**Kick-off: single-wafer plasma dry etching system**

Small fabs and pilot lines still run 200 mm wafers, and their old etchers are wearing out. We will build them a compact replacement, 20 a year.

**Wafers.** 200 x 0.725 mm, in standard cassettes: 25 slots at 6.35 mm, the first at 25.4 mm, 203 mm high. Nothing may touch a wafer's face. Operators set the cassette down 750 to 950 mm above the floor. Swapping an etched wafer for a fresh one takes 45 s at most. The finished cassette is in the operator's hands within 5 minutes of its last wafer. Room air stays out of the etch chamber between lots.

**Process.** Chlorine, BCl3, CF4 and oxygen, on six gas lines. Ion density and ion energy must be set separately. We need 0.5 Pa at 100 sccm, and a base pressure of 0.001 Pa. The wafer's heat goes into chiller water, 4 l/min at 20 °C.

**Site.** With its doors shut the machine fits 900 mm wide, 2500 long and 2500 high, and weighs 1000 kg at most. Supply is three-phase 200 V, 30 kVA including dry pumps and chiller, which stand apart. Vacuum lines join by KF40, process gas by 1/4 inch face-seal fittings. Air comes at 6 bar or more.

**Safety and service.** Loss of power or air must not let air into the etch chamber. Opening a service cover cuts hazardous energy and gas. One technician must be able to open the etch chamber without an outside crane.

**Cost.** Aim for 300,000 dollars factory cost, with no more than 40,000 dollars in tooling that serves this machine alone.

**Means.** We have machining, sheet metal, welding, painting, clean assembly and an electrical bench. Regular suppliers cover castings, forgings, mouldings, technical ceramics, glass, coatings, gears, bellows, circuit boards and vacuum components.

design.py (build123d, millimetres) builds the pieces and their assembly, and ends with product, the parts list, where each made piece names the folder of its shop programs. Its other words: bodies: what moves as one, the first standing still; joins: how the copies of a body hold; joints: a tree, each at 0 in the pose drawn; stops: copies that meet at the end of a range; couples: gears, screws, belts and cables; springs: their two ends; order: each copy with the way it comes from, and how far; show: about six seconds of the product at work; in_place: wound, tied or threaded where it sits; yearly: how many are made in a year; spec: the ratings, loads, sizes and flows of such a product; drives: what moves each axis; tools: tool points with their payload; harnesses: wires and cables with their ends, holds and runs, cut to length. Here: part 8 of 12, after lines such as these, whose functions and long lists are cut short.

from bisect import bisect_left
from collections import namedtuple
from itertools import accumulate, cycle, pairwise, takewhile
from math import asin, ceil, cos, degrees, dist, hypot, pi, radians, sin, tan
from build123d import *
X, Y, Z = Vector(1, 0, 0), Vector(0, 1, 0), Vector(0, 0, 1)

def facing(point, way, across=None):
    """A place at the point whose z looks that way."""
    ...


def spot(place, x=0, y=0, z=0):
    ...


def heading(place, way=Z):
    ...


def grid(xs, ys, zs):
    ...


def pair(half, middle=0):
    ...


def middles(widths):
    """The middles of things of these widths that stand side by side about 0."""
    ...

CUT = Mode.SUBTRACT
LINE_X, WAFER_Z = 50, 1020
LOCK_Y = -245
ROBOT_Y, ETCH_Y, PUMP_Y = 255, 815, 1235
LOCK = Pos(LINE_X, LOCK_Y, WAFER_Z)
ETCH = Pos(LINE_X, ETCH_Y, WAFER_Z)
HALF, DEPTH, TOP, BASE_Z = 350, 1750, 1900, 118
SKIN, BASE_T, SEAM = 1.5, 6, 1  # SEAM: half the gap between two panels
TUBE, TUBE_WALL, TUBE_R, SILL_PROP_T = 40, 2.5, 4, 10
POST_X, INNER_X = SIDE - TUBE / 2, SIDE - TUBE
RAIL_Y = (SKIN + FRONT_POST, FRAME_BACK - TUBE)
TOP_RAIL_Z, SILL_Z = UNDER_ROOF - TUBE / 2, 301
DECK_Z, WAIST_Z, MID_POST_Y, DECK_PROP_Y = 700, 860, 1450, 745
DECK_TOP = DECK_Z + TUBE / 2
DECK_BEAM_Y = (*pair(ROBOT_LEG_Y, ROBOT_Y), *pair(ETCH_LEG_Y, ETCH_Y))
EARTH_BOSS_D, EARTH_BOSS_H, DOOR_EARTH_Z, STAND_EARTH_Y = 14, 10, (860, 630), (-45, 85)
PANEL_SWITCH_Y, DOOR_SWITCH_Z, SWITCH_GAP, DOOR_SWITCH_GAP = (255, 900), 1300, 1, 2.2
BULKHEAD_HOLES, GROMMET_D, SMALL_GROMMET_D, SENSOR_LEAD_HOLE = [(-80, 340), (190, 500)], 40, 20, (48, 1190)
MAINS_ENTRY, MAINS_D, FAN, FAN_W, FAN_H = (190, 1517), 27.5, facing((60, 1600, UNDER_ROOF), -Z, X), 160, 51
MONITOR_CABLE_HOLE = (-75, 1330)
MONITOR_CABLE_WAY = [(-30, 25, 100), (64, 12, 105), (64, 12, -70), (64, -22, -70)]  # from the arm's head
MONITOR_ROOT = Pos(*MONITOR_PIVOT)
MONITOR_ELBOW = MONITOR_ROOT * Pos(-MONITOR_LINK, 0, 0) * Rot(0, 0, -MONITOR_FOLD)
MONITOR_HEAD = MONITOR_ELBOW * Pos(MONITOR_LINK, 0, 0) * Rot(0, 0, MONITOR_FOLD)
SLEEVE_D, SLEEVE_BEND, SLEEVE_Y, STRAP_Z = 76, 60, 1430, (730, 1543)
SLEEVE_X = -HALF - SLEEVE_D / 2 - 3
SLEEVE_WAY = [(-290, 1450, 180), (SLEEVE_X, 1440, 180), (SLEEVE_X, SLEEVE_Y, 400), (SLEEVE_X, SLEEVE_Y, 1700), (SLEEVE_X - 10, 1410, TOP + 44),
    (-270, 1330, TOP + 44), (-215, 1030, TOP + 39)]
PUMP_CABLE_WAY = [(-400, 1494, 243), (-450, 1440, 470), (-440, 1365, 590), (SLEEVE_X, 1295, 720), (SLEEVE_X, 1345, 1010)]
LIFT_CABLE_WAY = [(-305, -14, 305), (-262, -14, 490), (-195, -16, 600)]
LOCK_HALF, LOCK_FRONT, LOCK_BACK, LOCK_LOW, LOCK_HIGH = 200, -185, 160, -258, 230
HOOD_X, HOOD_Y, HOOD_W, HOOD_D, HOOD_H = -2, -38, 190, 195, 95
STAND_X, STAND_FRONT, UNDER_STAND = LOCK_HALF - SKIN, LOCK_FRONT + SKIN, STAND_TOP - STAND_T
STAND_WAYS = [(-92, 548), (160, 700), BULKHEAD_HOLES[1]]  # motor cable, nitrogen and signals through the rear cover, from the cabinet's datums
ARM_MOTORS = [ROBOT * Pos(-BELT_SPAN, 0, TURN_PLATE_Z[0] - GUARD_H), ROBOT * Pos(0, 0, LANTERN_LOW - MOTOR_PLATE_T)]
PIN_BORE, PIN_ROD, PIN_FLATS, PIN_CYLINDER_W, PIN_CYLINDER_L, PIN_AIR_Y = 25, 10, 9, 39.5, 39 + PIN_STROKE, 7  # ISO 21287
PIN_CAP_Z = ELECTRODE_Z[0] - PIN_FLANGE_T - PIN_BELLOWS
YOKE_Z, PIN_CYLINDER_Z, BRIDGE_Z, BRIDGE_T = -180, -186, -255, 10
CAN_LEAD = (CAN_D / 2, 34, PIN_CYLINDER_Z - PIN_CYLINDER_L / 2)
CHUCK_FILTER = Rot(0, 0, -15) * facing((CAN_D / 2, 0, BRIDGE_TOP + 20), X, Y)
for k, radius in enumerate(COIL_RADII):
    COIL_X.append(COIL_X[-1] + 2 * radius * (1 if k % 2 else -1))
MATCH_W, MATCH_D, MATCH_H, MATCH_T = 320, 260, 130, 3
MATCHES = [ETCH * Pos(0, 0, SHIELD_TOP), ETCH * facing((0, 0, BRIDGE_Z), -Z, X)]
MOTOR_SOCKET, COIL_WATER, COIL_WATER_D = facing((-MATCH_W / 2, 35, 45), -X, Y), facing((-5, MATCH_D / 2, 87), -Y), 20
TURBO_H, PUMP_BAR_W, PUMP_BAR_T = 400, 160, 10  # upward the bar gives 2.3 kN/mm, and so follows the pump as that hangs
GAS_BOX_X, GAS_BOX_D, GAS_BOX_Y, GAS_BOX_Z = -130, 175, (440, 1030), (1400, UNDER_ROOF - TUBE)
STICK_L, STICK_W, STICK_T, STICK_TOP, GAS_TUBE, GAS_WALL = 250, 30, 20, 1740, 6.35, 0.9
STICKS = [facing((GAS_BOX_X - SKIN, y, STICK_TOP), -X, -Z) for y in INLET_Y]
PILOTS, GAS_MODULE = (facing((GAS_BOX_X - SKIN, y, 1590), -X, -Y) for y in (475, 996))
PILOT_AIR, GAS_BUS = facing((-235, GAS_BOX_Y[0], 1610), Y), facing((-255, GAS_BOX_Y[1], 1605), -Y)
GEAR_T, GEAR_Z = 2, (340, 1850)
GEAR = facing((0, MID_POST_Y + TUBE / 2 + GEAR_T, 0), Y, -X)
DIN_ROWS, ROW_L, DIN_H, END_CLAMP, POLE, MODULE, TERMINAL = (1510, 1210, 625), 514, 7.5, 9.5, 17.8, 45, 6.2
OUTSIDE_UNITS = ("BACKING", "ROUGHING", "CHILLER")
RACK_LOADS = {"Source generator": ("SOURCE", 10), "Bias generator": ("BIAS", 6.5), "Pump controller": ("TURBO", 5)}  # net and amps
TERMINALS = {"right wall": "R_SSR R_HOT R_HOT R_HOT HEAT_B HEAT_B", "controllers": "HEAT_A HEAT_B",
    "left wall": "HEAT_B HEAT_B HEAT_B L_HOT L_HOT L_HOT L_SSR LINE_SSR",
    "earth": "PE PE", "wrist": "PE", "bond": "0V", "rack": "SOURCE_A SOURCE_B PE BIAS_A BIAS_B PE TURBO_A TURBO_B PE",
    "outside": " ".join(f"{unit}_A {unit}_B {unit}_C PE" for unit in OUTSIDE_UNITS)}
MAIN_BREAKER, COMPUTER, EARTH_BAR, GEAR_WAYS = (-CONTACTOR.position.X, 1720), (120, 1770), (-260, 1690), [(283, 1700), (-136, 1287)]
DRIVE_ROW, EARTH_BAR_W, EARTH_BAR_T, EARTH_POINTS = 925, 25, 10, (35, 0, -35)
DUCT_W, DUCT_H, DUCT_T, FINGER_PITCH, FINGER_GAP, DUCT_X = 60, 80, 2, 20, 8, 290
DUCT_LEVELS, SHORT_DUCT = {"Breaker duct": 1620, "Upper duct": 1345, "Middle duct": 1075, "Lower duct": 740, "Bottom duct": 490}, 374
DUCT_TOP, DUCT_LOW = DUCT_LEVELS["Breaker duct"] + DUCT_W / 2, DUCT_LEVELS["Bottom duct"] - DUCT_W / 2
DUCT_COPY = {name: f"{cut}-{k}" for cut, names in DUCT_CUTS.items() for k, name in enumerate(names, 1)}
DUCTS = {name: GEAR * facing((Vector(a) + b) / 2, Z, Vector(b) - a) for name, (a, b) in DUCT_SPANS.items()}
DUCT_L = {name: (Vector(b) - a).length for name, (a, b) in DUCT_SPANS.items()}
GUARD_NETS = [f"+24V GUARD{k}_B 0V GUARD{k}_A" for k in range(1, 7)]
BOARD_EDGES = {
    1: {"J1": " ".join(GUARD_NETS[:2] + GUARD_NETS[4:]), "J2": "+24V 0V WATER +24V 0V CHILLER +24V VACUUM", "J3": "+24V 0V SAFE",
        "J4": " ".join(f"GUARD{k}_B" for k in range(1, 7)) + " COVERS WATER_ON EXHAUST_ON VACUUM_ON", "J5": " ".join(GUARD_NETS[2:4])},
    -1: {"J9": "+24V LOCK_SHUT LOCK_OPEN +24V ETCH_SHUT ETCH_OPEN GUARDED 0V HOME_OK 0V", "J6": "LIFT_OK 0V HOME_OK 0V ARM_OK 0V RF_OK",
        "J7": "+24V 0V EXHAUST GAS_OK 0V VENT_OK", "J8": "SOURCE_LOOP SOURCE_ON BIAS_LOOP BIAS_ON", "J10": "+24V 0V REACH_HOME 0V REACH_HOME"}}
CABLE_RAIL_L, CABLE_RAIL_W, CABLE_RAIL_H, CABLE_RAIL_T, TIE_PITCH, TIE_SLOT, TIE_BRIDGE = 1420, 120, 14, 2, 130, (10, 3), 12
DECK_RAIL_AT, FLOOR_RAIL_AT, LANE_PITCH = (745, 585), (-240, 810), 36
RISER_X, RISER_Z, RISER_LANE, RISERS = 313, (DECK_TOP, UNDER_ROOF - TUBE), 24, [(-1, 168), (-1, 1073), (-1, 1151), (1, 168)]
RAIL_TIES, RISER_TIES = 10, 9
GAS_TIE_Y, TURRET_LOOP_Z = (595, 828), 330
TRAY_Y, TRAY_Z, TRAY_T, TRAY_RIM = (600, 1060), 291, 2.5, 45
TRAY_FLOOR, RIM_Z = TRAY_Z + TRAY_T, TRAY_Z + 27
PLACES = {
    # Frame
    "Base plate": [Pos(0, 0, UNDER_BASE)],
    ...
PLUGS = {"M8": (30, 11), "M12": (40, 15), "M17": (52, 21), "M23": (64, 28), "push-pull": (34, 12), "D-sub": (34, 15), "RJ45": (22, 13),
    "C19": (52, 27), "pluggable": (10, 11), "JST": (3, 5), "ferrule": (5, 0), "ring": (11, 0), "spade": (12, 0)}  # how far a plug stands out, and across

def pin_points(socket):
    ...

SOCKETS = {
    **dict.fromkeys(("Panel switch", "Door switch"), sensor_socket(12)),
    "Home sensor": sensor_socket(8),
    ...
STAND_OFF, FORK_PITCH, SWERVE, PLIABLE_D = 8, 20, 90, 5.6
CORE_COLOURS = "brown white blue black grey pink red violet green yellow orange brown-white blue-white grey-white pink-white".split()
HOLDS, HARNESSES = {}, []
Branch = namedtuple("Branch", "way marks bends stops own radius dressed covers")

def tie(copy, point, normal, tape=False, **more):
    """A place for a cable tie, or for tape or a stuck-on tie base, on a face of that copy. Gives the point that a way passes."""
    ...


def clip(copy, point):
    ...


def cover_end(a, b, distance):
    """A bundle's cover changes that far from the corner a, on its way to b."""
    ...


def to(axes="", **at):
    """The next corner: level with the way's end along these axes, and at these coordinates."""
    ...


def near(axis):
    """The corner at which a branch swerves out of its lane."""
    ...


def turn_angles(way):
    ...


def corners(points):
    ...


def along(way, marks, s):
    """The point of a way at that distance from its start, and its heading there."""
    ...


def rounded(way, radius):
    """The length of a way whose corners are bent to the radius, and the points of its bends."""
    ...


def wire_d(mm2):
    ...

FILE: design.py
class Harness:
    """An end is a copy's name, and its socket's unless that is X1.
    Wires and thin cables are dressed by hand; thick cables and hoses are cut to length, and spring."""

    def __init__(self, name, radius, dressed=True, after="Cable sleeve-1", cover="ties"):
        self.name, self.radius, self.dressed, self.after, self.cover = name, radius, dressed, after, cover
        self.ends, self.sockets, self.mouths, self.holds, self.branches = {}, {}, {}, {}, {}
        self.wire_list, self.cable_list, self.singles, self.jackets, self.taken = [], [], [], [], set()
        HARNESSES.append(self)

    def end(self, name, **more):
        """Gives the point at which the cable leaves the plug."""
        if name not in self.ends:
            piece, rest = name.rsplit("-", 1)
            number, _, mark = rest.partition(" ")
            place, socket = PLACES[piece][int(number) - 1], SOCKETS[piece][mark or "X1"]
            kind, at, out = socket.by.split()[0], spot(place, *socket.at), heading(place, socket.out)
            end = {"by": kind if kind == "fitting" else socket.by, "at": at, "along" if kind == "strip" else "out": out}
            if piece == "Interlock board":
                end = {"board": f"{piece}-{number}", "ref": mark, "out": out}
            elif kind not in ("open", "strip"):
                end.update({"on": f"{piece}-{number}", "row": out.cross(more["exit"]) if "exit" in more else heading(place, socket.row)})
            if kind in ("ferrule", "spade"):
                end["pins"] = {pin: spot(place, *p) for pin, p in pin_points(socket).items()}
            elif socket.pitch:
                end["pitch"] = socket.pitch
            elif kind in PLUGS and kind != "ring":
                end.update(keyed=f"label {name}", fitted_in_place=kind in ("pluggable", "RJ45", "M17"))
            stand, across = PLUGS.get(kind, (0, 0))
            self.ends[name], self.sockets[name] = {**end, **more}, socket
            self.mouths[name] = at + out * 0.6 * stand + more["exit"] * across / 2 if "exit" in more else at + out * stand
            if kind == "ring":
                self.mouths[name] += end["row"] * 4
        return self.mouths[name]

    def lay(self, *steps, radius=None, dressed=None, covers=()):
        """A way from a root, which is a point or an end, by its corners to an end. Its runs take the covers in turn."""
        (first, *moves, last), radius = steps, radius or self.radius
        way = [self.end(first) if isinstance(first, str) else Vector(first)]
        for move in moves:
            way.append(move(way[-1], self.end(last)) if callable(move) else Vector(move))
        way = corners([*way, self.end(last)])
        marks = [0, *accumulate((b - a).length for a, b in pairwise(way))]
        bends = [pair(radius * tan(angle / 2) + 2, s) for s, angle in zip(marks[1:], turn_angles(way))]
        stops, shared = self.shared_stops(way, marks, bends)
        stops = stops or [(0, first if isinstance(first, str) else self.hold(*along(way, marks, 0)))]
        own = len(stops) - 1
        for (a, b), start in zip(pairwise(map(tuple, way)), marks):
            for s, point in sorted((start + dist(a, p), p) for p in HOLDS if dist(a, p) + dist(p, b) - dist(a, b) < 1e-5):
                if s > shared + 1 and not any(low < s < high for low, high in bends):
                    stops.append((s, self.hold(Vector(point), along(way, marks, s)[1])))
        self.branches[last] = Branch(way, marks, bends, [*stops, (marks[-1], last)], stops[own][0], radius,
            self.dressed if dressed is None else dressed, covers or [self.cover])

    def hold(self, point, ahead):
        name = f"h{len(self.holds) + 1}"
        self.holds[name] = (point, ahead, *HOLDS.get(tuple(point), ({}, Vector())))
        return name

    def shared_stops(self, way, marks, bends):
        """The holds that a new way shares with those laid before, up to the tie or breakout where it leaves them."""
        def shared(other):
            alike = lambda s: (along(way, marks, s)[0] - along(other.way, other.marks, s)[0]).length < 0.01
            return max(takewhile(alike, sorted({*marks, *other.marks})), default=-1)
        length, parent = max(((shared(other), other) for other in self.branches.values()), key=lambda found: round(found[0], 2), default=(-1, None))
        if length < 0:
            return [], 0
        straight = lambda s: s <= length and not any(low < s < high for low, high in bends + parent.bends)
        fork = max(filter(straight, range(0, ceil(length), FORK_PITCH)), default=0)
        for s, name in parent.stops[-2::-1]:
            if s == fork or straight(s) and s > fork - TIE_PITCH and name in self.holds and self.holds[name][2]:
                return [stop for stop in parent.stops if stop[0] <= s], length
        following, new = next(stop for stop in parent.stops if stop[0] > fork), (fork, self.hold(*along(way, marks, fork)))
        for other in self.branches.values():
            if following in other.stops:
                other.stops.insert(other.stops.index(following), new)
        return parent.stops[:parent.stops.index(following)], length

    def space_ties(self):
        """Along a straight lane every second tie is left out, unless a branch parts there."""
        forks = {name for branch in self.branches.values() for s, name in branch.stops if s == branch.own}
        for branch in self.branches.values():
            for (s, a), (_, name), (t, b) in zip(branch.stops, branch.stops[1:], branch.stops[2:]):
                straight = abs(t - s - 2 * TIE_PITCH) < 0.01 and not any(s < mark < t for mark in branch.marks)
                if straight and name not in forks and all(tied in self.holds and self.holds[tied][2] for tied in (a, name, b)):
                    del self.holds[name]
        for branch in self.branches.values():
            branch.stops[:] = [(s, name) for s, name in branch.stops if name in self.holds or name in self.ends]

    def pin(self, end, net):
        """The next free pin; where the socket's pins have nets, the next one of that net."""
        socket = self.sockets[end]
        pins = socket.pins or [str(k) for k in range(1, 17)]
        pins = [pin for pin, own in zip(pins, socket.nets) if own == net] if socket.nets else pins
        pin = next((pin for pin in pins if (end, pin) not in self.taken), pins[-1])
        self.taken.add((end, pin))
        return pin

    def wires(self, mm2, colour, nets, amps, *ends):
        """Single wires from each end to the next."""
        for net in nets.split():
            for (a, a_pin), (b, b_pin) in pairwise([(end, self.pin(end, net)) for end in ends]):
                size, load = (f"{mm2} mm2 green-yellow", 0) if net == "PE" else (f"{mm2} mm2 {colour}", amps)
                self.wire_list.append([net, f"{a}.{a_pin}", f"{b}.{b_pin}", size, load])
                self.singles.append((a, b, wire_d(mm2)))

    def cable(self, mm2, nets, amps, a, b, kind="cable"):
        """Its cores take the first end's pins in turn; a dash leaves one free."""
        pins = [(net, self.pin(a, net), colour) for net, colour in zip(nets.split(), CORE_COLOURS)]
        cores = [[net, pin, self.pin(b, net), *(("green-yellow", 0) if net == "PE" else (colour, amps))] for net, pin, colour in pins if net != "-"]
        self.cable_list.append({"kind": f"{len(cores)}x{mm2} {kind}", "from": a, "to": b, "cores": cores})
        self.jackets.append((a, b, 1.2 * wire_d(mm2) * len(cores) ** 0.5 + 1.7))

    def ready(self, kind, d, a, b, count=1, **more):
        """Ready-made cables, and hoses."""
        self.cable_list += [{"kind": kind, "d": d, "from": a, "to": b, **more}] * count
        self.jackets += [(a, b, d)] * count

    def entry(self):
        self.space_ties()
        chain = lambda end: [name for s, name in self.branches[end].stops] if end in self.branches else [end]
        between = lambda a, b: {*chain(a), *chain(b)} - set([name for name in chain(a) if name in chain(b)][:-1])
        passing = [(between(a, b), d) for a, b, d in self.singles + self.jackets]
        stiff = [between(a, b) for a, b, d in self.jackets if d > PLIABLE_D]
        holds, runs = {}, []
        for name, (point, ahead, kind, normal) in self.holds.items():
            ds = sorted(d for names, d in passing if name in names)
            across = max(sum(ds[-2:]), 1.2 * hypot(*ds) * (len(ds) > 2))
            holds[name] = {**kind, "at": point + normal * (across / 2 + 0.5 - STAND_OFF), "along": ahead}

        def lifted(corner, *names):
            """A corner in line with a tie stands off as far as the thick bundle in that tie."""
            for name in filter(holds.get, names):
                point, ahead, kind, normal = self.holds[name]
                if (corner - point).cross(ahead).length < 0.01:
                    return corner + normal * max(0, normal.dot(holds[name]["at"] - point))
            return corner
        point = lambda name: holds[name]["at"] if name in holds else self.mouths[name]
        for branch in self.branches.values():
            for ((s, a), (t, b)), cover in zip(pairwise(stop for stop in branch.stops if stop[0] >= branch.own), cycle(branch.covers)):
                way = corners([point(a), *[lifted(p, a, b) for p, mark in zip(branch.way, branch.marks) if s < mark < t], point(b)])
                duct, (length, bends) = duct_of(way), rounded(way, branch.radius)
                run = {"via": [a, *way[1:-1], b], **({"in": duct} if duct else {"dressed": True})}
                if not duct and (not branch.dressed or any({a, b} <= names for names in stiff)):
                    run = {"via": [a, length, *bends, b]}
                if not duct and sum({a, b} <= names for names, d in passing) > 1:
                    run["cover"] = cover
                runs.append(run)
        return {"name": self.name, "after": self.after, "ends": self.ends, "holds": holds, "runs": runs, "wires": self.wire_list,
            "cables": self.cable_list}


DUCT_PLANES = {name: Plane(place) for name, place in DUCTS.items()}


def seen_from(name, way):
    """The corners of a way in that duct's own frame."""
    plane = DUCT_PLANES[name]
    return [[(p - plane.origin).dot(axis) for axis in (plane.x_dir, plane.y_dir, plane.z_dir)] for p in way]


def duct_of(way):
    """The duct that holds most of a run."""
    def inside(name):
        spans, total = (pair(DUCT_L[name] / 2), pair(DUCT_W / 2), (0, DUCT_H)), 0
        for a, b in pairwise(seen_from(name, way)):
            shares = [sorted((limit - p) / (q - p or 1e-9) for limit in span) for p, q, span in zip(a, b, spans)]
            total += dist(a, b) * max(0, min(1, *[high for low, high in shares]) - max(0, *[low for low, high in shares]))
        return total
    if max(p.Y for p in way) > GEAR_Y and inside(name := max(DUCTS, key=inside)) > 0.56 * sum((b - a).length for a, b in pairwise(way)):
        return DUCT_COPY[name]


def crossings(name, wall):
    """Where along that duct the ways pass its wall."""
    for branch in (branch for harness in HARNESSES for branch in harness.branches.values()):
        for a, b in pairwise(seen_from(name, branch.way)):
            if (a[1] - wall) * (b[1] - wall) < 0:
                x, y, z = (p + (q - p) * (wall - a[1]) / (b[1] - a[1]) for p, q in zip(a, b))
                if 0 < z < DUCT_H:
                    yield x, branch.radius / 4 + 2


def tie_slots(name, thickness):
    """A pair of slots for each cable tie on the first copy of that name."""
    home = PLACES[name][0].inverse()
    for point, ahead, kind, normal in (hold for harness in HARNESSES for hold in harness.holds.values()):
        if kind == {"tie": f"{name}-1"}:
            face = home * facing(point - normal * STAND_OFF, normal, ahead)
            with BuildSketch(Plane(face)) as slots:
                with GridLocations(0, TIE_BRIDGE, 1, 2):
                    Rectangle(*TIE_SLOT)
            extrude(slots.sketch, thickness, dir=-heading(face), mode=CUT)


# ==== Wiring and hoses: the ways ====
GEAR_Y, LANE_X, INBOARD, EXIT_X, THROUGH_X = GEAR.position.Y, INNER_X - CABLE_RAIL_H - STAND_OFF, 260, DUCT_X - 12, DUCT_X + 16
LOW_LANE, LOW_GAP, MID_LANE, TOP_GAP, TOP_LANE = (DECK_RAIL_AT[1] + z for z in middles([LANE_PITCH / 2] * 5))  # a gap takes one cable
CONTROL_LANE, POWER_LANE, HOSE_LANE = (FLOOR_RAIL_AT[0] + x for x in middles([LANE_PITCH] * 3))
RAIL_TIE_Y, FLOOR_LANE_Z = [DECK_RAIL_AT[0] + y for y in middles([TIE_PITCH] * RAIL_TIES)], BASE_Z + CABLE_RAIL_H + STAND_OFF
FRONT_LANES, SOURCE_LANES, REAR_LANES = ([y + off for off in middles([RISER_LANE] * 3)] for side, y in RISERS[:3])
for name, count, pitch in (("Cable rail", RAIL_TIES, LANE_PITCH), ("Cable riser", RISER_TIES, RISER_LANE)):
    for k, place in enumerate(PLACES[name], 1):
        for point in grid(middles([TIE_PITCH] * count), middles([pitch / 2] * 5), 0):
            tie(f"{name}-{k}", spot(place, *point), -heading(place))
UNDER, BESIDE = (near("y"), to("xy")), (near("y"), to("yz"))  # out of a lane to a socket that looks up or down, or across the machine
SCREENED, ROBOT_CABLE, SILICONE = "screened cable", "screened robot cable", "silicone cable"


def rail(side, lane, k=-1):
    return tie(f"Cable rail-{1 if side < 0 else 2}", (side * (LANE_X + STAND_OFF), RAIL_TIE_Y[k], lane), -side * X)


def beam(k, x, normal=-Z, crossing=False):
    """On that face of a deck beam: a tie round it for a line that follows it, or a tie base for one that crosses it."""
    return tie(f"Cross beam-{5 + k}", Vector(x, DECK_BEAM_Y[k - 1], DECK_Z) + normal * TUBE / 2, normal, tape=crossing)


def up_beam(x):
    """Out of a lane, and up the rear deck beam to the etch chamber."""
    held = beam(4, x, -Y, crossing=True)
    return to(y=held.Y + 60), to(x=held.X, y=held.Y), to("z")


def bridge(x, y):
    """A tie base on the bridge plate, which keeps a line clear of the pin drive."""
    return tie("Bridge plate-1", spot(ETCH, x, y, BRIDGE_Z + BRIDGE_T), Z, tape=True)


def riser(side):
    return to(x=side * (RISER_X - STAND_OFF), z=DECK_TOP + 20)


def ducted(duct, lane):
    """Out of an upright duct, along a level one, and through its wall to the socket."""
    return to(z=DUCT_LEVELS[f"{duct} duct"] + lane), near("x"), to("xy")


def comb(harness, trunk, lane, **ducts):
    for duct, ends in ducts.items():
        for end in ends:
            harness.lay(*trunk, *ducted(duct, lane), end)


def cabinet(side, lane, depth):
    """From a deck rail's last tie through the gear plate into the upright duct."""
    return rail(side, lane), to(x=side * EXIT_X, y=GEAR_Y + depth)


def terminal(group):
    return f"Terminal row-1 {group}"


def board(ref):
    return f"Interlock board-1 {ref}"


def servos(socket):
    return [f"Servo drive-{k} {socket}" for k in (1, 2, 3)]


def tube_of(d, colour, stuff="PU"):
    return f"{colour} {stuff} hose {d}x{round(d / 1.5, 1):g}", d

# Supplies
# - 200 V, three phases, 76.5 A: 4 x 35 mm2 through the roof to Main breaker (100 A), then Main contactor and Comb busbar. From the comb:
#   Branch breaker-1 to -3 (C20, 4 x 4 mm2 in the sleeve): backing pump, roughing pump and chiller, which stand apart;
#   Circuit breaker-2 to -4 (C13, 3 x 1.5): Source generator 10 A, Bias generator 6.5 A, Pump controller 5 A, which drives Turbo pump;
#   Circuit breaker-5: Servo drive-1 to -3, 5 A, for Lift motor with its brake, Arm motor-1 (turn) and -2 (reach), each with its home sensor;
#   Circuit breaker-6: Heater relay-1 to -3, 8 A, each switched by a heat controller: two pairs of Wall heater behind their cut-outs, Line heater.
# - 24 V, 13 of 20 A, 0 V earthed: Control supply, fed ahead of the contactor through Circuit breaker-1. Supply distributor fuses each circuit: controller and
#   modules, Computer, Cabinet fan, Safety relay, Interlock board with the gas box, drives' logic, Stepper driver-1 and -2 (four Stepper),
#   Pendulum valve, Chuck supply. Computer passes 24 V, 1 A on to the panel link, which ends at Monitor head.
# - 1 kV, 5 mA: Chuck supply through Chuck filter to Chuck contact. 13.56 MHz, 1 kW and 600 W: the generators to their matches, RG-393.
# - Stop button opens both channels of Safety relay, which drops the contactor and SAFE; Push button-1 resets it, if the contactor's mirror contact has shut.
#   Leak switch lies in its second channel. The guard, gate and reach home switches, both flow switches, Exhaust switch and Capacitance gauge go to
#   Interlock board, which enables servo drives, Air dump valve (the air of gates and pins), the gates' coils, purge and gas valves, chuck and generators.
# - Signal module-1: cylinder switches, cassette, air pressure, Vent valve-1 and -2; -2: gauges and helium; -3: Valve terminal and tower;
#   -4: fascia and chuck; -5: Wafer sensor-1 and -2, and the outside pumps. Gas module: flow controllers, transducers and Pilot terminal.
# - Air 6 bar, nitrogen 1 bar, helium 2 bar, house water for coil and turbo pump and the chiller's for the electrode come through the sleeve.
def wire_mains():
    h, jacket, supply = Harness("Mains", 25, cover="sleeve"), "Mains gland-1 jacket", "Mains gland-1 supply"
    h.lay(jacket, clip("Mains gland-1", (*MAINS_ENTRY, TOP + 14)), supply)
    h.lay(jacket, to(z=TOP - 32), to("x", z=TOP - 72), "Main breaker-1 line")
    h.lay(jacket, to(z=TOP - 32), to("y", x=MAINS_ENTRY[0] + 15, z=MAIN_BREAKER[1] + 50), to("z"), "Earth bar-1 mains")
    h.cable(35, "L1 L2 L3 PE", 76.5, supply, jacket)
    h.wires(35, "black", "L1 L2 L3", 76.5, jacket, "Main breaker-1 line")
    h.wires(35, "black", "PE", 0, jacket, "Earth bar-1 mains")
    for mm2, nets, amps, *way in ((35, "L1 L2 L3", 74, "Main breaker-1 load", "Main contactor-1 line"),
            (35, "L1_ON L2_ON L3_ON", 74, "Main contactor-1 load", to(z=DIN_ROWS[0] - 122), to("xy"), "Comb busbar-1"),
            (6, "L1 L2", 2.6, "Main breaker-1 tap", to(z=DIN_ROWS[0] + 120), to("xy", z=DIN_ROWS[0] + 80), "Circuit breaker-1 top"),
            (16, "PE", 0, "Earth bar-1 frame", to("x"), to(y=RAIL_Y[1] - EARTH_BOSS_H - 5), "Earth boss-1"),
            (6, "PE", 0, "Stand floor-1 PE", to(y=TUBE), to("z", y=TUBE + 22), "Base plate-1 PE")):
        h.lay(*way)
        h.wires(mm2, "black", nets, amps, way[0], way[-1])
    h = Harness("Door earth", 150, dressed=False)  # it runs along the hinge, and twists
    h.lay("Earth boss-2", to(z=DOOR_EARTH_Z[0] - 40), to(x=35 - POST_X, z=sum(DOOR_EARTH_Z) / 2), to("xy", z=DOOR_EARTH_Z[1] + 40), "Earth boss-3")
    h.wires(4, "black", "PE", 0, "Earth boss-2", "Earth boss-3")


def wire_power():
    h, root = Harness("Power", 24), (-THROUGH_X, GEAR_Y + 20, DUCT_LEVELS["Middle duct"] + 20)
    two, three = ([f"{name}-{k + 1} top" for k in range(len(PLACES[name]))] for name in ("Circuit breaker", "Branch breaker"))
    relays = [f"Heater relay-{k} load" for k in (1, 2, 3)]
    h.lay(root, to(z=DUCT_LEVELS["Lower duct"] + 14), to(x=THROUGH_X), to(z=EARTH_BAR[1] - 120), to("z", y=GEAR_Y + EARTH_BAR_T + 2), "Earth bar-1 row")
    comb(h, [root], 14, Lower=[*relays, *[terminal(f"{group} in") for group in TERMINALS if group != "bond"]])
    comb(h, [root], -14, Breaker=three + two[1:], Upper=["Circuit breaker-1 bottom", "Control supply-1 AC"], Middle=servos("mains"))
    for unit, breaker in zip(OUTSIDE_UNITS, three):
        h.wires(6, "black", f"{unit}_A {unit}_B {unit}_C", 16, breaker, terminal("outside in"))
    for (unit, amps), breaker in zip(RACK_LOADS.values(), two[1:]):
        h.wires(2.5, "black", f"{unit}_A {unit}_B", amps, breaker, terminal("rack in"))
    h.wires(1.5, "black", "SERVO_A SERVO_B", 5, two[4], *servos("mains")[::-1])
    h.wires(1.5, "black", "PE", 0, terminal("wrist in"), *servos("mains")[::-1])
    h.wires(2.5, "black", "HEAT_A", 8, two[5], terminal("controllers in"), *relays[::-1])
    h.wires(2.5, "black", "HEAT_B", 8, two[5], terminal("controllers in"))
    for relay, net, amps, group in zip(relays, ("R_SSR", "L_SSR", "LINE_SSR"), (4, 4, 0.1), ("right", "left", "left")):
        h.wires(1.5, "black", net, amps, relay, terminal(f"{group} wall in"))
    h.wires(1.5, "orange", "CONTROL_A CONTROL_B", 2.6, "Circuit breaker-1 bottom", "Control supply-1 AC")
    h.wires(4, "black", "PE", 0, "Earth bar-1 row", terminal("earth in"))
    h.wires(1.5, "black", "PE", 0, terminal("earth in"), "Control supply-1 AC")


def wire_control():
    h, root = Harness("Control", 14), (-ROW_L / 2, GEAR_Y + 62, DUCT_LEVELS["Middle duct"])
    fuses, safety, coil, steppers = "Supply distributor-1", "Safety relay-1", "Main contactor-1 coil", ["Stepper driver-1", "Stepper driver-2"]
    inputs, outputs, chuck = "Logic controller-1 in", "Logic controller-1 out", "Chuck supply-1"
    comb(h, [root, to(x=THROUGH_X)], 0, Upper=[inputs, coil, f"{safety} X3"])
    comb(h, [root, to(x=-THROUGH_X)], 0, Bottom=steppers, Lower=[board("J6"), terminal("bond in")])
    comb(h, [root], 0, Middle=[chuck, outputs, board("J3"), board("J4"), "Signal module-4 X2", safety, fuses, *servos("DC")])
    h.wires(0.75, "blue", "+24V 0V +24V +24V", 1, safety, fuses)
    h.wires(1.5, "blue", "0V", 0, fuses, terminal("bond in"))
    for nets, amps, *ends in (("COIL", 1, safety, coil), ("0V", 1, fuses, coil), ("SAFE", 1, safety, board("J3")), ("+24V 0V", 2.5, fuses, board("J3")),
            ("+24V 0V", 1.5, fuses, *servos("DC")[::-1]), ("+24V 0V", 2, fuses, *steppers[::-1]), ("+24V 0V", 0.5, fuses, chuck)):
        h.wires(0.75, "blue", nets, amps, *ends)
    for nets, *ends in ((BOARD_EDGES[1]["J4"], board("J4"), inputs), ("STOPPED", safety, inputs), ("RF_OK", board("J6"), chuck),
            *[(f"{net} 0V", board("J6"), servo) for net, servo in zip(("LIFT_OK", "HOME_OK", "ARM_OK"), servos("DC"))],
            ("CHUCK_SET CHUCK_READ", "Signal module-4 X2", chuck), ("STEP1 DIR1 STEP2 DIR2", outputs, steppers[0]),
            ("STEP3 DIR3 STEP4 DIR4", outputs, steppers[1]), ("Y1 Y2", f"{safety} X3", coil)):
        h.wires(0.5, "blue", nets, 0.1, *ends)
    h.lay("Control supply-1 DC", to(z=DUCT_LEVELS["Middle duct"] + 16), to("xy"), f"{fuses} in")
    h.wires(4, "blue", "+24V 0V", 13, "Control supply-1 DC", f"{fuses} in")
    upward = (f"{fuses} X2", to(z=DUCT_LEVELS["Upper duct"] + 14), to(x=-THROUGH_X))
    comb(h, upward[:1], 14, Upper=["Logic controller-1 DC"])
    comb(h, upward, 0, Breaker=["Computer-1 DC"])
    h.lay(*upward, to(z=DUCT_LEVELS["Breaker duct"]), to("x"), to(z=DUCT_TOP + 12), to("y", z=DUCT_TOP + 50), "Cabinet fan-1")
    for end, amps in (("Logic controller-1 DC", 2.5), ("Computer-1 DC", 2.5), ("Cabinet fan-1", 1.25)):
        h.wires(0.75, "blue", "+24V 0V", amps, upward[0], end)


def wire_network():
    h, middle = Harness("Network", 26), DUCT_LEVELS["Middle duct"]
    first, second = servos("P1"), servos("P2")
    for way in (("Logic controller-1 P1", *ducted("Middle", -14), second[0]), (first[0], *ducted("Middle", -20), second[1]),
            (first[1], *ducted("Middle", -10), second[2]),
            ("Logic controller-1 P2", to(z=middle + 16), to(x=-EXIT_X + 8), *ducted("Breaker", 16), "Computer-1 LAN")):
        h.lay(*way)
        h.ready("Cat6", 5.5, way[0], way[-1])
    root, (x, z) = (-GEAR_WAYS[0][0], GEAR_Y + 64, middle + 20), GEAR_WAYS[0]
    comb(h, [root], -14, Lower=[board("J7")], Middle=first[2:])
    forward = (root, to(z=z), to(y=GEAR_Y - 200))
    for end in ("Gas module-1 P1", "Gas module-1 DC"):
        h.lay(*forward, spot(GAS_BUS, z=-70), spot(GAS_BUS), to("yz"), end, dressed=False)
    h.lay(*forward, to("xz", y=GAS_BOX_Y[1] + 120), "Exhaust switch-1")
    h.ready("Cat6", 5.5, first[2], "Gas module-1 P1")
    h.cable(0.5, "+24V 0V GAS_OK 0V VENT_OK", 1.5, "Gas module-1 DC", board("J7"))
    h.cable(0.25, "+24V - 0V EXHAUST", 0.05, "Exhaust switch-1", board("J7"))


def wire_rack():
    h, down_y = Harness("Rack power", 30), GEAR_Y + 22
    root = tie("Gear plate-1", (POWER_LANE, GEAR_Y, GEAR_Z[0] + 30), Y)
    h.lay(root, to(z=GEAR_Z[0] + 60), to(y=GEAR_Y + 52, z=DUCT_LEVELS["Bottom duct"]), *ducted("Bottom", 0), terminal("rack"))
    for name, (unit, amps) in RACK_LOADS.items():
        h.lay(root, to(z=GEAR_Z[0]), to(y=down_y, z=SILL_Z - 40), to(z=FLOOR_LANE_Z), *BESIDE, f"{name}-1 mains")
        h.cable(1.5, f"{unit}_A {unit}_B PE", amps, f"{name}-1 mains", terminal("rack"))

    h, root = Harness("Rack control", 30), (-THROUGH_X, GEAR_Y + 44, DUCT_LEVELS["Middle duct"] + 50)
    comb(h, [root], 14, Breaker=[f"Computer-1 COM{k}" for k in (1, 2, 3)], Lower=[board("J8")], Middle=["Signal module-5 X2"])
    down = (root, to(z=DUCT_LOW), to(x=CONTROL_LANE, y=down_y, z=GEAR_Z[0]))
    base = tie("Base plate-1", (HOSE_LANE + 64, PUMP_Y + 40, BASE_Z), Z, tape=True)
    over_hoses = (to(y=PUMP_Y + 90), to(z=FLOOR_LANE_Z + 75), to(x=base.X), to(z=base.Z), base - Y * 20, to("yz"))
    for k, (name, (unit, amps)) in enumerate(RACK_LOADS.items(), 1):
        h.lay(*down, to(z=FLOOR_LANE_Z), *(over_hoses if name == "Pump controller" else BESIDE), f"{name}-1 serial", dressed=name != "Pump controller")
        h.ready("RS-232 data cable", 5, f"{name}-1 serial", f"Computer-1 COM{k}")
        if "interlock" in SOCKETS[name]:
            h.lay(*down, to(z=FLOOR_LANE_Z), *BESIDE, f"{name}-1 interlock")
            h.cable(0.25, f"{unit}_LOOP - - {unit}_ON", 0.05, f"{name}-1 interlock", board("J8"))
    taped = [tie("Cable sleeve-1", (SLEEVE_X, SLEEVE_Y - SLEEVE_D / 2, z), -Y, tape=True) for z in (1360, 1480, 1600)]
    h.lay(*down, to(z=PUMP_CABLE_WAY[0][2]), *PUMP_CABLE_WAY, taped[0] - Z * 80, taped[-1] + Z * 50, "Cable sleeve-1 control", dressed=False,
        covers=["sleeve"])
    h.wires(0.5, "blue", " ".join(f"{unit}_{signal}" for unit in OUTSIDE_UNITS for signal in ("START", "RUNS", "FAULT")) + " COMMON", 0.05,
        "Cable sleeve-1 control", "Signal module-5 X2")


def wire_umbilical():
    h, sleeve = Harness("Umbilical", 50, dressed=False), "Cable sleeve-1"
    for bend, toward in ((1, 2), (2, 3), (3, 2), (4, 3), (4, 5), (5, 6)):  # spiral wrap guards it where it is bent or strapped
        cover_end(SLEEVE_WAY[bend], SLEEVE_WAY[toward], 1.25 * SLEEVE_BEND)
    h.lay(*SLEEVE_WAY[:-1], sleeve, radius=SLEEVE_BEND, covers=("spiral", "ties"))
    mouth = (SLEEVE_WAY[0], Vector(SLEEVE_WAY[0]) * 1.6 - Vector(SLEEVE_WAY[1]) * 0.6)
    held = tie("Gear plate-1", (HOSE_LANE + 6, GEAR_Y, GEAR_Z[0] + 30), Y)
    h.lay(*mouth, held + (0, 5, -60), held - Z * 20, held + Z * 20, to(y=GEAR_Y + 28, z=DUCT_LEVELS["Bottom duct"]), to("xy"), terminal("outside"))
    for unit in OUTSIDE_UNITS:
        h.cable(4, f"{unit}_A {unit}_B {unit}_C PE", 16, sleeve, terminal("outside"))
    floor = (*mouth, (HOSE_LANE, PUMP_Y + 60, FLOOR_LANE_Z), to(y=PUMP_Y - 45))
    over = TRAY_Z + TRAY_RIM + 14
    for k, colour in enumerate(("blue", "red") * 2, 1):
        h.lay(*floor, to("x", y=TRAY_Y[1] + 50, z=over), to(y=TRAY_Y[1] - 40), to("z", y=TRAY_Y[1] - 130), f"Hose fitting-{k}")
        h.ready(*tube_of(12, colour), sleeve, f"Hose fitting-{k}")
    gases = (*floor, to(y=PUMP_Y - PUMP_BAR_W / 2 - 25, z=SILL_Z - 40), (-90, TRAY_Y[1] + 55, over), to(y=TRAY_Y[1] - 50))
    for end, hose in (("Air regulator-1 in", tube_of(8, "black")), ("Nitrogen regulator-1 in", tube_of(12, "white")),
            ("Helium controller-1 in", tube_of(6, "clear", "PFA"))):
        h.lay(*gases, to("xz", y=TRAY_Y[1] - 150), end)
        h.ready(*hose, sleeve, end)


def wire_motors():
    h, root = Harness("Motors", 52, dressed=False), rail(-1, TOP_LANE)
    drivers = [f"Stepper driver-{k} motors" for k in (1, 2)]
    comb(h, cabinet(-1, TOP_LANE, 24), -6, Lower=[*servos("motor"), *servos("home")[1:], *drivers, board("J10")])
    (in_x, in_z), (out_x, out_z), cover = STAND_WAYS[0], BULKHEAD_HOLES[0], LOCK_Y + LOCK_BACK
    held = tie("Stand rear cover-1", (in_x - 10, cover, 330), -Y)
    h.lay(root, to(y=RAIL_TIE_Y[1] - 70), (out_x, RAIL_TIE_Y[1] - 70, 450), to(z=out_z - 7), to(y=-16), *LIFT_CABLE_WAY, (in_x, -16, in_z),
        to(y=cover - 50), held + Z * 60, to("z"), to("y"), "Lift motor-1")
    h.lay(root, to("y"), to(x=-180, z=LOW_LANE - 25), to("x"), "Arm motor-1")
    h.lay(root, to(y=RAIL_TIE_Y[2] - 60), to(x=-170), to(z=TURRET_LOOP_Z), to("xy"), "Arm motor-2", radius=56)
    h.end("Home sensor-2", exit=-X)
    first, last = (beam(1, x, Y) for x in (-110, -45))
    h.lay(root, to(y=RAIL_TIE_Y[0] + 50), to(x=-200), first - X * 60, last + X * 50, to("yz"), "Home sensor-2", radius=35)
    h.end("Home sensor-3", exit=-Z)
    held = tie("Arm motor-2", spot(ARM_MOTORS[1], 0, -20, -105), -Y)
    h.lay(root, to(y=RAIL_TIE_Y[1] - 55), to(x=-150), to(y=held.Y, z=TURRET_LOOP_Z), to("x"), held + Z * 25, to("y", z=held.Z + 105), "Home sensor-3")
    for k, (motor, amps, kind) in enumerate((("Lift motor-1", 2.8, SCREENED), ("Arm motor-1", 1.1, SCREENED), ("Arm motor-2", 1.1, ROBOT_CABLE))):
        h.cable(0.5, f"U{k + 1} V{k + 1} W{k + 1} PE DSL{k + 1}+ DSL{k + 1}-" + " BRAKE+ BRAKE-" * (k == 0), amps, motor, servos("motor")[k], kind)
    h.cable(0.25, "+24V - 0V TURN_HOME", 0.05, "Home sensor-2", servos("home")[1], SCREENED)
    h.cable(0.25, "+24V - 0V REACH_HOME", 0.05, "Home sensor-3", board("J10"), ROBOT_CABLE)
    h.cable(0.25, "- 0V REACH_HOME", 0.01, servos("home")[2], board("J10"))
    h.lay(root, to(y=SOURCE_LANES[1]), riser(-1), to("z"), to("y", x=-215), "Match socket-1", radius=40)
    h.lay(root, near("y"), to("yz", x=-INBOARD), "Match socket-2", radius=40)
    for k, match in enumerate(MATCHES, 1):
        phases = [f"A{n}+ A{n}- B{n}+ B{n}-" for n in (2 * k - 1, 2 * k)]
        bus = f"+24V 0V BUS{k}_A BUS{k}_B"
        h.cable(0.14, " ".join([*phases, bus]), 1, f"Match socket-{k}", drivers[k - 1], SCREENED)
        inner, cups = Harness(f"Match {k}", 8, after=f"Match socket-{k}"), f"Match socket-{k} cups"
        steppers = [f"Stepper-{n}" for n in (2 * k - 1, 2 * k)]
        inward = cups, spot(match * MOTOR_SOCKET, z=-45), to(z=spot(match, z=MATCH_H - 16).Z)
        for end, nets in zip(steppers, phases):
            inner.lay(*inward, to("y"), to("x"), end)
            inner.wires(0.2, "white PTFE", nets, 1, cups, end)
        inner.lay(*inward, to("y"), to(x=LINE_X + 60), to("z", x=LINE_X + 90), f"RF detector-{k}")
        inner.wires(0.08, "blue PTFE", bus, 0.05, f"RF detector-{k}", cups, *steppers)


def wire_left_signals():
    h, root = Harness("Left signals", 30), rail(-1, MID_LANE)
    safety, module, fuses = "Safety relay-1 X2", "Signal module-4", "Supply distributor-1 X3"
    comb(h, cabinet(-1, MID_LANE, 44), -14, Breaker=["Computer-1 COM4"], Upper=[module, safety, fuses], Middle=[board("J5")])
    upward = (root, to(y=FRONT_LANES[0]), to(x=-EXIT_X, z=TOP_LANE + 60), riser(-1))
    for end, nets, other in (("Buzzer-1", "BUZZER 0V", module), ("Stop button body-1", "S11 S12 S21 DRY", safety), ("Push button-1", "S33 S34", safety),
            ("Push button-2", "+24V SILENCE", module), ("Hour meter-1", "RF_HOURS 0V", module)):
        h.lay(*upward, near("z"), to("xz"), end)
        h.cable(0.5, nets, 0.1, end, other)
    for k in (1, 2):
        h.end(f"Panel switch-{k}", exit=-Z)
        h.lay(root, *UNDER, f"Panel switch-{k}")
        h.cable(0.25, GUARD_NETS[k + 1], 0.05, f"Panel switch-{k}", board("J5"))
    h.lay(root, *UNDER, "Leak switch-1")
    h.cable(0.5, "DRY S22", 0.1, "Leak switch-1", safety)
    for end in ("Pendulum valve-1 serial", "Pendulum valve-1"):
        h.lay(root, to("y"), to(x=-190, z=LOW_LANE - 70), to("x"), end)
    h.cable(0.75, "+24V - 0V", 2.9, "Pendulum valve-1", fuses)
    h.ready("RS-232 data cable", 5, "Pendulum valve-1 serial", "Computer-1 COM4")


def wire_fascia():
    def single(name, side, gap, lane, depth, duct, end):
        """A harness of one cable, from the cabinet up a front riser."""
        h = Harness(name, 30)
        comb(h, cabinet(side, gap, depth), 0, **{duct: [end]})
        return h, (rail(side, gap), to(y=lane + 60), to(x=side * (INBOARD - 14), y=lane), to(z=TOP_LANE + 20), riser(side))
    h, upward = single("Monitor", -1, LOW_GAP, FRONT_LANES[2], 9, "Breaker", "Computer-1 screen")
    x, z = MONITOR_CABLE_HOLE
    inner, outer = tie("Monitor inner link-1", spot(MONITOR_ROOT, -80, 0, -35), -Z), tie("Monitor outer link-1", spot(MONITOR_ELBOW, 70, 0, 35), Z)
    h.end("Monitor head-1", body="monitor outer link")
    h.lay(*upward, to(z=z), to(x=x), clip("Small grommet-4", (x, 2, z)), to(y=inner.Y), to(x=inner.X + 45, z=z + 20), to(z=inner.Z),
        to(x=MONITOR_ELBOW.position.X - 55), outer - heading(MONITOR_ELBOW, X) * 120, outer + heading(MONITOR_ELBOW, X) * 40,
        *[spot(MONITOR_HEAD, *p) for p in MONITOR_CABLE_WAY[:-1]], "Monitor head-1", dressed=False)
    h.ready("black Cat6 panel link", 7, "Computer-1 screen", "Monitor head-1")  # video, touch and 24 V for the operator's screen
    h, upward = single("Tower", 1, TOP_GAP, FRONT_LANES[1], 8, "Upper", "Signal module-3")
    h.lay(*upward, near("z"), to("xz"), "Tower body-1")
    h.cable(0.25, "RED AMBER BLUE 0V", 0.2, "Tower body-1", "Signal module-3")
    h, upward = single("Wrist earth", 1, LOW_GAP, FRONT_LANES[0] + RISER_LANE / 2, 8, "Bottom", terminal("wrist"))
    h.lay(*upward, near("z"), to("xz"), "Earthing box-1")
    h.wires(4, "black", "PE", 0, "Earthing box-1", terminal("wrist"))


def into_pedestal(x=0, z=0):
    """From the right deck rail through the grommets of bulkhead and pedestal."""
    return to(y=RAIL_TIE_Y[0] - 40), to(x=STAND_WAYS[2][0] + x, z=STAND_WAYS[2][1] + z)


def wire_right_signals():
    h, root = Harness("Right signals", 30), rail(1, MID_LANE)
    switches, sensors, valves, wafers, gates = "Signal module-1", "Signal module-1 X2", "Signal module-3 X2", "Signal module-5", board("J9")
    inward = cabinet(1, MID_LANE, 45)
    h.end("Door switch-1", exit=Z)
    post = tie("Rear post-2", (POST_X, RAIL_Y[1], DOOR_SWITCH_Z + 170), -Y, tape=True)
    h.lay(*inward, to(z=DUCT_LOW + DUCT_L["Right duct"] + 40), to(x=post.X, y=post.Y), post - Z * 50, to("y", z=DOOR_SWITCH_Z + 50), "Door switch-1")
    comb(h, inward, -14, Upper=[switches, wafers], Middle=[valves, sensors, board("J1")], Lower=[servos("home")[0], gates])
    upward = (root, to(y=FRONT_LANES[0], x=LANE_X), to(x=INBOARD, z=TOP_LANE + 20), riser(1))
    pedestal = (root, *into_pedestal(4, 3), to(y=LOCK_Y + LOCK_BACK - 38))
    for k in (3, 4):
        h.end(f"Panel switch-{k}", exit=-Z, after=f"Panel switch-{k}")
    h.end("Door switch-2", exit=X)
    h.end("Wafer sensor-3", exit=Y, fitted_in_place=True)
    hood, (hole_x, hole_z) = tie("Lock body-1", spot(LOCK, HOOD_X, HOOD_Y + HOOD_D / 2 + 25, LOCK_HIGH), Z, tape=True), SENSOR_LEAD_HOLE
    fascia = tie("Fascia-1", (hole_x + 130, SKIN, hole_z), Y, tape=True)
    h.end("Wafer sensor-1", exit=Y, fitted_in_place=True)
    on_lock = (*upward, to(z=hole_z + 25), fascia + X * 80, fascia - X * 40, to(x=hole_x + 60, y=45), to(x=hole_x), to(y=-35), to(y=-60, z=hood.Z))
    overhead = tie("Stand top-1", spot(LOCK, 162, 30, UNDER_STAND), -Z, tape=True)
    behind = beam(2, h.end("Wafer sensor-2").X, Y, crossing=True)
    for nets, amps, other, *way in (
            ("+24V - 0V CASSETTE", 0.05, sensors, *on_lock, hood - Y * 60, to("z"), "Wafer sensor-3"),
            ("+24V - 0V SLID_OUT", 0.05, wafers, *on_lock, to("xz"), "Wafer sensor-1"),
            ("+24V - 0V ON_BLADE", 0.05, wafers, root, near("y"), to("x", y=behind.Y), behind + Z * 50, to("y", z=behind.Z + 100), "Wafer sensor-2"),
            (GUARD_NETS[0], 0.05, board("J1"), root, *UNDER, "Panel switch-3"),
            (GUARD_NETS[1], 0.05, board("J1"), root, *UNDER, "Panel switch-4"),
            (GUARD_NETS[5], 0.05, board("J1"), *pedestal, to(y=overhead.Y + 60), overhead + Y * 50, overhead - Y * 30, to("yz"), "Door switch-2"),
            ("- - 0V LOCK_VENT", 0.2, sensors, *pedestal, to("xy", z=MID_LANE), "Vent valve-1"),
            ("+24V - 0V LIFT_HOME", 0.05, servos("home")[0], *pedestal, to("yz", x=215), "Home sensor-1"),
            ("+24V - LOCK_SHUT LOCK_OPEN", 0.05, gates, *pedestal[:-1], to(y=-5), to(z=TOP_LANE), to("yz", x=205), "Gate cylinder-1"),
            ("+24V - ETCH_SHUT ETCH_OPEN", 0.05, gates, root, to(y=RAIL_TIE_Y[3] - 44), to("y", x=160), to("z"), "Gate cylinder-2"),
            ("- - 0V TRANSFER_VENT", 0.2, sensors, root, to(y=RAIL_TIE_Y[0] + 50), to(x=230), beam(1, 170, Y) + X * 40,
                beam(1, LINE_X, Y), to("x"), to(z=DECK_TOP + 20), to("y", z=DECK_TOP + 50), "Vent valve-2"),
            ("+24V - 0V AIR", 0.05, sensors, root, to(y=RAIL_TIE_Y[5] - 45), to("xy"), "Air regulator-1"),
            ("- - 0V GUARDED", 0.1, gates, root, *UNDER, "Air dump valve-1"),
            ("- - 0V HOME_OK", 0.1, gates, root, *UNDER, "Valve terminal-1 X2"),
            ("LOCK_UP LOCK_DOWN ETCH_UP ETCH_DOWN PINS LOCK_ROUGH TRANSFER_ROUGH BYPASS FORELINE HELIUM_HOLD 0V", 0.3, valves, root, *UNDER,
                "Valve terminal-1")):
        h.lay(*way)
        h.cable(0.25, nets, amps, way[-1], other)
    h.cable(0.25, GUARD_NETS[4], 0.05, "Door switch-1", board("J1"))
    h.wires(0.5, "blue", "LOCK_SHUT LOCK_OPEN ETCH_SHUT ETCH_OPEN", 0.01, gates, switches)
    entry = spot(ETCH, *CAN_LEAD)
    h.lay(root, *up_beam(245), to(y=entry.Y), entry - X * 40, to("y", x=entry.X - 68), "Pin cylinder-1")
    h.cable(0.14, "+24V PINS_DOWN PINS_UP", 0.05, "Pin cylinder-1", switches, SCREENED)


def wire_gauges():
    h, root, lower, upper = Harness("Gauges", 55), rail(1, TOP_LANE), "Signal module-2 X2", "Signal module-2"
    inward, (u, z) = cabinet(1, TOP_LANE, 22), GEAR_WAYS[1]
    comb(h, inward, 14, Middle=[lower, board("J2")])
    through = (upper, to(z=DUCT_LEVELS["Upper duct"]), to(x=-u - 5), to(z=z + 3))
    second, third = ([beam(k, x) for x in xs] for k, xs in ((2, (150, 70)), (3, (140, -10, -180))))
    across = (root, to(y=third[0].Y + 10), third[0] + (90, 0, TOP_LANE - third[0].Z), third[0] + X * 30)
    for nets, amps, other, *way in (
            ("+24V - 0V LOCK_MBAR", 0.05, lower, root, *into_pedestal(-8, 7), *UNDER, "Pirani gauge-1"),
            ("+24V - 0V TRANSFER_MBAR", 0.05, lower, root, to(y=second[0].Y), to(x=INBOARD - 30), second[0] + X * 25, second[1] - X * 20,
                to("y", x=5), to("x"), "Pirani gauge-2"),
            ("+24V HELIUM_SET 0V HELIUM_MBAR", 0.2, lower, *across, to("x"), to(z=MID_LANE + 15), to("y", z=LOW_LANE - 20), "Helium controller-1"),
            ("+24V - 0V WATER", 0.1, board("J2"), *across, to("x"), to("y", z=LOW_LANE - 40), "Flow switch-1"),
            ("+24V - 0V CHILLER", 0.1, board("J2"), *across, to("x"), to("y", z=LOW_LANE - 40), "Flow switch-2"),
            ("+24V - - VACUUM", 0.05, board("J2"), *inward, to(z=DUCT_LEVELS["Upper duct"] + 14), to(x=-u + 6, y=GEAR_Y + 36), to(z=z - 6),
                to(y=PUMP_Y + 150), to("x", y=PUMP_Y + 85), to("z"), "Capacitance gauge-1 relay"),
            ("+24V - 0V MANIFOLD_MBAR", 0.05, upper, *through, to(y=PUMP_Y + 170), to("xy"), "Pirani gauge-3"),
            ("ETCH_MBAR ETCH_RETURN - +24V 0V", 0.5, upper, *through, to(y=PUMP_Y + 100), to("xz"), "Capacitance gauge-1")):
        h.lay(*way, **({"radius": 35, "dressed": False} if way[0] is root else {}))
        h.cable(0.25, nets, amps, way[-1], other, SCREENED)


def wire_heat():
    controllers = ["Wall heat controller-1", "Wall heat controller-2", "Line heat controller-1"]  # right wall, left wall, gas line

    def down(x, lane):
        held = tie("Gear plate-1", (x, GEAR_Y, GEAR_Z[0] + 30), Y)
        return to(z=DUCT_LEVELS["Bottom duct"] + lane), to(x=x), held + Z * 40, held - Z * 50, to("yz")
    for side, hand, k in ((-1, "left", 1), (1, "right", 2)):
        h, root, inward = Harness(f"{hand.title()} heat", 26, dressed=False), rail(side, LOW_LANE), cabinet(side, LOW_LANE, 28)
        group, zone = terminal(f"{hand} wall"), hand[0].upper()
        comb(h, inward, -14, Bottom=[group])
        for n in (2 * k - 1, 2 * k):
            h.lay(root, *UNDER, f"Wall heater-{n}")
            h.cable(1.5, f"{zone}_HOT HEAT_B", 2, f"Wall heater-{n}", group, SILICONE)
        h.lay(root, to(y=ETCH_Y + 200), to("x", y=ETCH_Y + 120), to(z=DECK_TOP + 10), to("y", z=DECK_TOP + 60), f"Wall cut-out-{k}")
        h.cable(1.5, f"{zone}_SSR {zone}_HOT", 4, f"Wall cut-out-{k}", group, SILICONE)
        h.lay(root, *UNDER, f"Wall probe-{k}")
        h.lay(*inward, *down(165 + 20 * side, -14), f"{controllers[2 - k]} probe")
        h.ready("type K thermocouple cable", 3.5, f"Wall probe-{k}", f"{controllers[2 - k]} probe")
        if side < 0:
            for end in ("Line heater-1 X2", "Line heater-1"):
                h.lay(root, to(y=SOURCE_LANES[0] + 70), to(x=-INBOARD, y=SOURCE_LANES[0]), to(z=TOP_LANE + 20), riser(-1), to("z"),
                    to("x", y=ETCH_Y + 80), end)
            h.lay(*inward, *down(145, -14), f"{controllers[2]} probe")
            h.cable(1.5, "LINE_SSR HEAT_B", 0.1, "Line heater-1", group, SILICONE)
            h.ready("type K thermocouple cable", 3.5, "Line heater-1 X2", f"{controllers[2]} probe")
        else:
            comb(h, inward, -14, Bottom=[terminal("earth")], Lower=["Chuck supply-1 HV"])
            h.lay(root, *up_beam(INBOARD + 6), to("y", x=LANE_X), "Etch chamber-1 PE", radius=15, dressed=True)
            h.wires(4, "black", "PE", 0, "Etch chamber-1 PE", terminal("earth"))
            plug = spot(ETCH * CHUCK_FILTER, z=135)
            h.lay(root, to(y=plug.Y + 60), to(x=INBOARD - 6, y=plug.Y), to(z=TOP_LANE + 30), to(x=plug.X, z=DECK_TOP), plug, "Chuck filter-1 in")
            h.ready("high-voltage coax 5 kV", 4, "Chuck filter-1 in", "Chuck supply-1 HV", amps=0.005)
    h, held = Harness("Chuck lead", 12, after="Chuck filter-1"), tie("Pin cylinder-1", spot(ETCH, 8, -PIN_CYLINDER_W / 2, PIN_CYLINDER_Z - 10), -Y)
    h.end("Chuck contact-1", after="Chuck contact-1")
    h.lay("Chuck filter-1 out", spot(ETCH * CHUCK_FILTER, z=-45), to(x=held.X + 30, y=held.Y), to(x=held.X), held + Z * 40, to("xy", z=WAFER_Z + PIN_CAP_Z),
        "Chuck contact-1")
    h.ready("high-voltage wire PTFE 5 kV", 3, "Chuck filter-1 out", "Chuck contact-1", amps=0.04)
    h, held = Harness("Heat control", 20, dressed=False), tie("Gear plate-1", (205, GEAR_Y, GEAR_Z[0] + 30), Y)
    root, relays = held - Z * 60, [f"Heater relay-{k} drive" for k in (1, 2, 3)]
    comb(h, [root, held + Z * 30, to(x=235, y=GEAR_Y + 28, z=DUCT_LOW - 10)], 12, Bottom=[terminal("controllers"), *relays[::-1]])
    for controller in controllers:
        h.lay(root, root - Z * 15, to("yz"), controller)
    h.wires(1.5, "black", "HEAT_A HEAT_B", 0.1, terminal("controllers"), *controllers)
    for k, (controller, relay) in enumerate(zip(controllers, relays), 1):
        h.wires(0.5, "blue", f"SSR{k}+ SSR{k}-", 0.02, controller, relay)


def wire_process():
    h = Harness("RF and pump", 55, dressed=False)
    wall = [tie("Match box-1", spot(MATCHES[0], x, MATCH_D / 2, 40), Y) for x in pair(100)]
    for plug, jack in zip(("RF plug-1", "RF plug-2", "RF plug-3", "RF plug-4"), ("RF jack-1", "RF jack-2", "Source generator-1", "Bias generator-1")):
        h.end(plug, on=jack, drawn=plug)
    h.lay("RF plug-1", to(y=wall[0].Y, z=wall[0].Z), to(x=-170), to(x=STAND_OFF - RISER_X, y=SOURCE_LANES[2]), to(z=DECK_TOP + 20),
        to(x=-INBOARD, z=TOP_LANE + 20), to(z=LOW_LANE - 40), to(x=-LANE_X, z=SILL_Z + 100), to(z=SILL_Z - 50), (HOSE_LANE, TRAY_Y[1] - 10, FLOOR_LANE_Z),
        to(y=ROBOT_Y + 170), to("xz", y=ROBOT_Y + 20), "RF plug-3")
    rim = [tie("Service tray-1", (x, TRAY_Y[0], RIM_Z), -Y) for x in (130, -30)]
    h.lay("RF plug-2", to(z=LOW_LANE), to(x=215, y=rim[0].Y, z=RIM_Z + 110), to(z=RIM_Z), to("x"), to("z"), "RF plug-4")
    h.ready("coax RG-393", 10, "RF plug-1", "RF plug-3", amps=4.5)
    h.ready("coax RG-393", 10, "RF plug-2", "RF plug-4", amps=3.5)
    for end in ("Turbo pump-1", "Pump controller-1 pump"):
        h.end(end, exit=Y)
    h.lay("Turbo pump-1", to(y=PUMP_Y + 90), to("xz"), "Pump controller-1 pump", dressed=True)
    h.cable(1, "PUMP_U PUMP_V PUMP_W PE PUMP_HEAT PUMP_RETURN", 5, "Turbo pump-1", "Pump controller-1 pump", SCREENED)


def wire_gas_box():
    def loom(h, first, ends, x, z, normal, beside, *drop):
        """From a unit at the box's end along its roof or floor, with a branch to each stick."""
        inward = 1 if h.end(first).Y < ETCH_Y else -1
        lane, _ = (tie("Gas box-1", (x, y, z), normal) for y in GAS_TIE_Y)
        start = (first, to(z=h.end(first).Z - 30 * normal.Z), to(y=h.end(first).Y + inward * 12, z=lane.Z + 50 * normal.Z), to(z=lane.Z), to(x=x))
        for end in ends[::inward]:
            h.lay(*start, to(y=h.end(end).Y + beside * inward), *drop, end)
        return start
    roof, floor, sticks = GAS_BOX_Z[1] - SKIN, GAS_BOX_Z[0] + SKIN, range(1, len(STICKS) + 1)
    h = Harness("Gas signals", 22)
    transducers, controllers = ([f"{name}-{k}" for k in sticks] for name in ("Gas transducer", "Flow controller"))
    for end in transducers:
        h.end(end, exit=(Z - Y).normalized())
    loom(h, "Gas module-1 pressure", transducers, -272, roof, -Z, 12, to("x", z=h.end(transducers[0]).Z + 12))
    start = loom(h, "Gas module-1 flow", controllers, -272, floor, Z, 0)
    h.lay(*start, to(y=PILOTS.position.Y + 10), to("yz"), "Pilot terminal-1")
    for k, transducer, controller in zip(sticks, transducers, controllers):
        h.cable(0.25, f"+24V - GAS{k}_BAR", 0.02, transducer, "Gas module-1 pressure")
        h.cable(0.25, f"+24V GAS{k}_SET 0V GAS{k}_FLOW", 0.2, controller, "Gas module-1 flow")
    h.cable(0.14, " ".join(f"GAS{k}_{valve}" for k in sticks for valve in ("IN", "OUT")) + " PURGE FINAL 0V", 0.2, "Pilot terminal-1", "Gas module-1 flow")
    h = Harness("Pilot air", 15, dressed=False)
    for port, first, *way in (("inlets", 1, -294, roof, -Z, 14, to(z=STICK_TOP + 20), to("yz")), ("outlets", 2, -252, floor, Z, 0, to("z"))):
        valves = [f"Gas valve-{first + 2 * k}" for k in range(len(STICKS))] + ["Purge valve-1"] * (port == "outlets")
        start = loom(h, f"Pilot terminal-1 {port}", valves, *way)
        for valve in valves:
            h.ready(*tube_of(4, "blue"), f"Pilot terminal-1 {port}", valve)
    h.lay(*start, to("y"), to(x=-278, z=floor + 60), to("z"), "Gas valve-13")
    h.ready(*tube_of(4, "blue"), "Pilot terminal-1 outlets", "Gas valve-13")
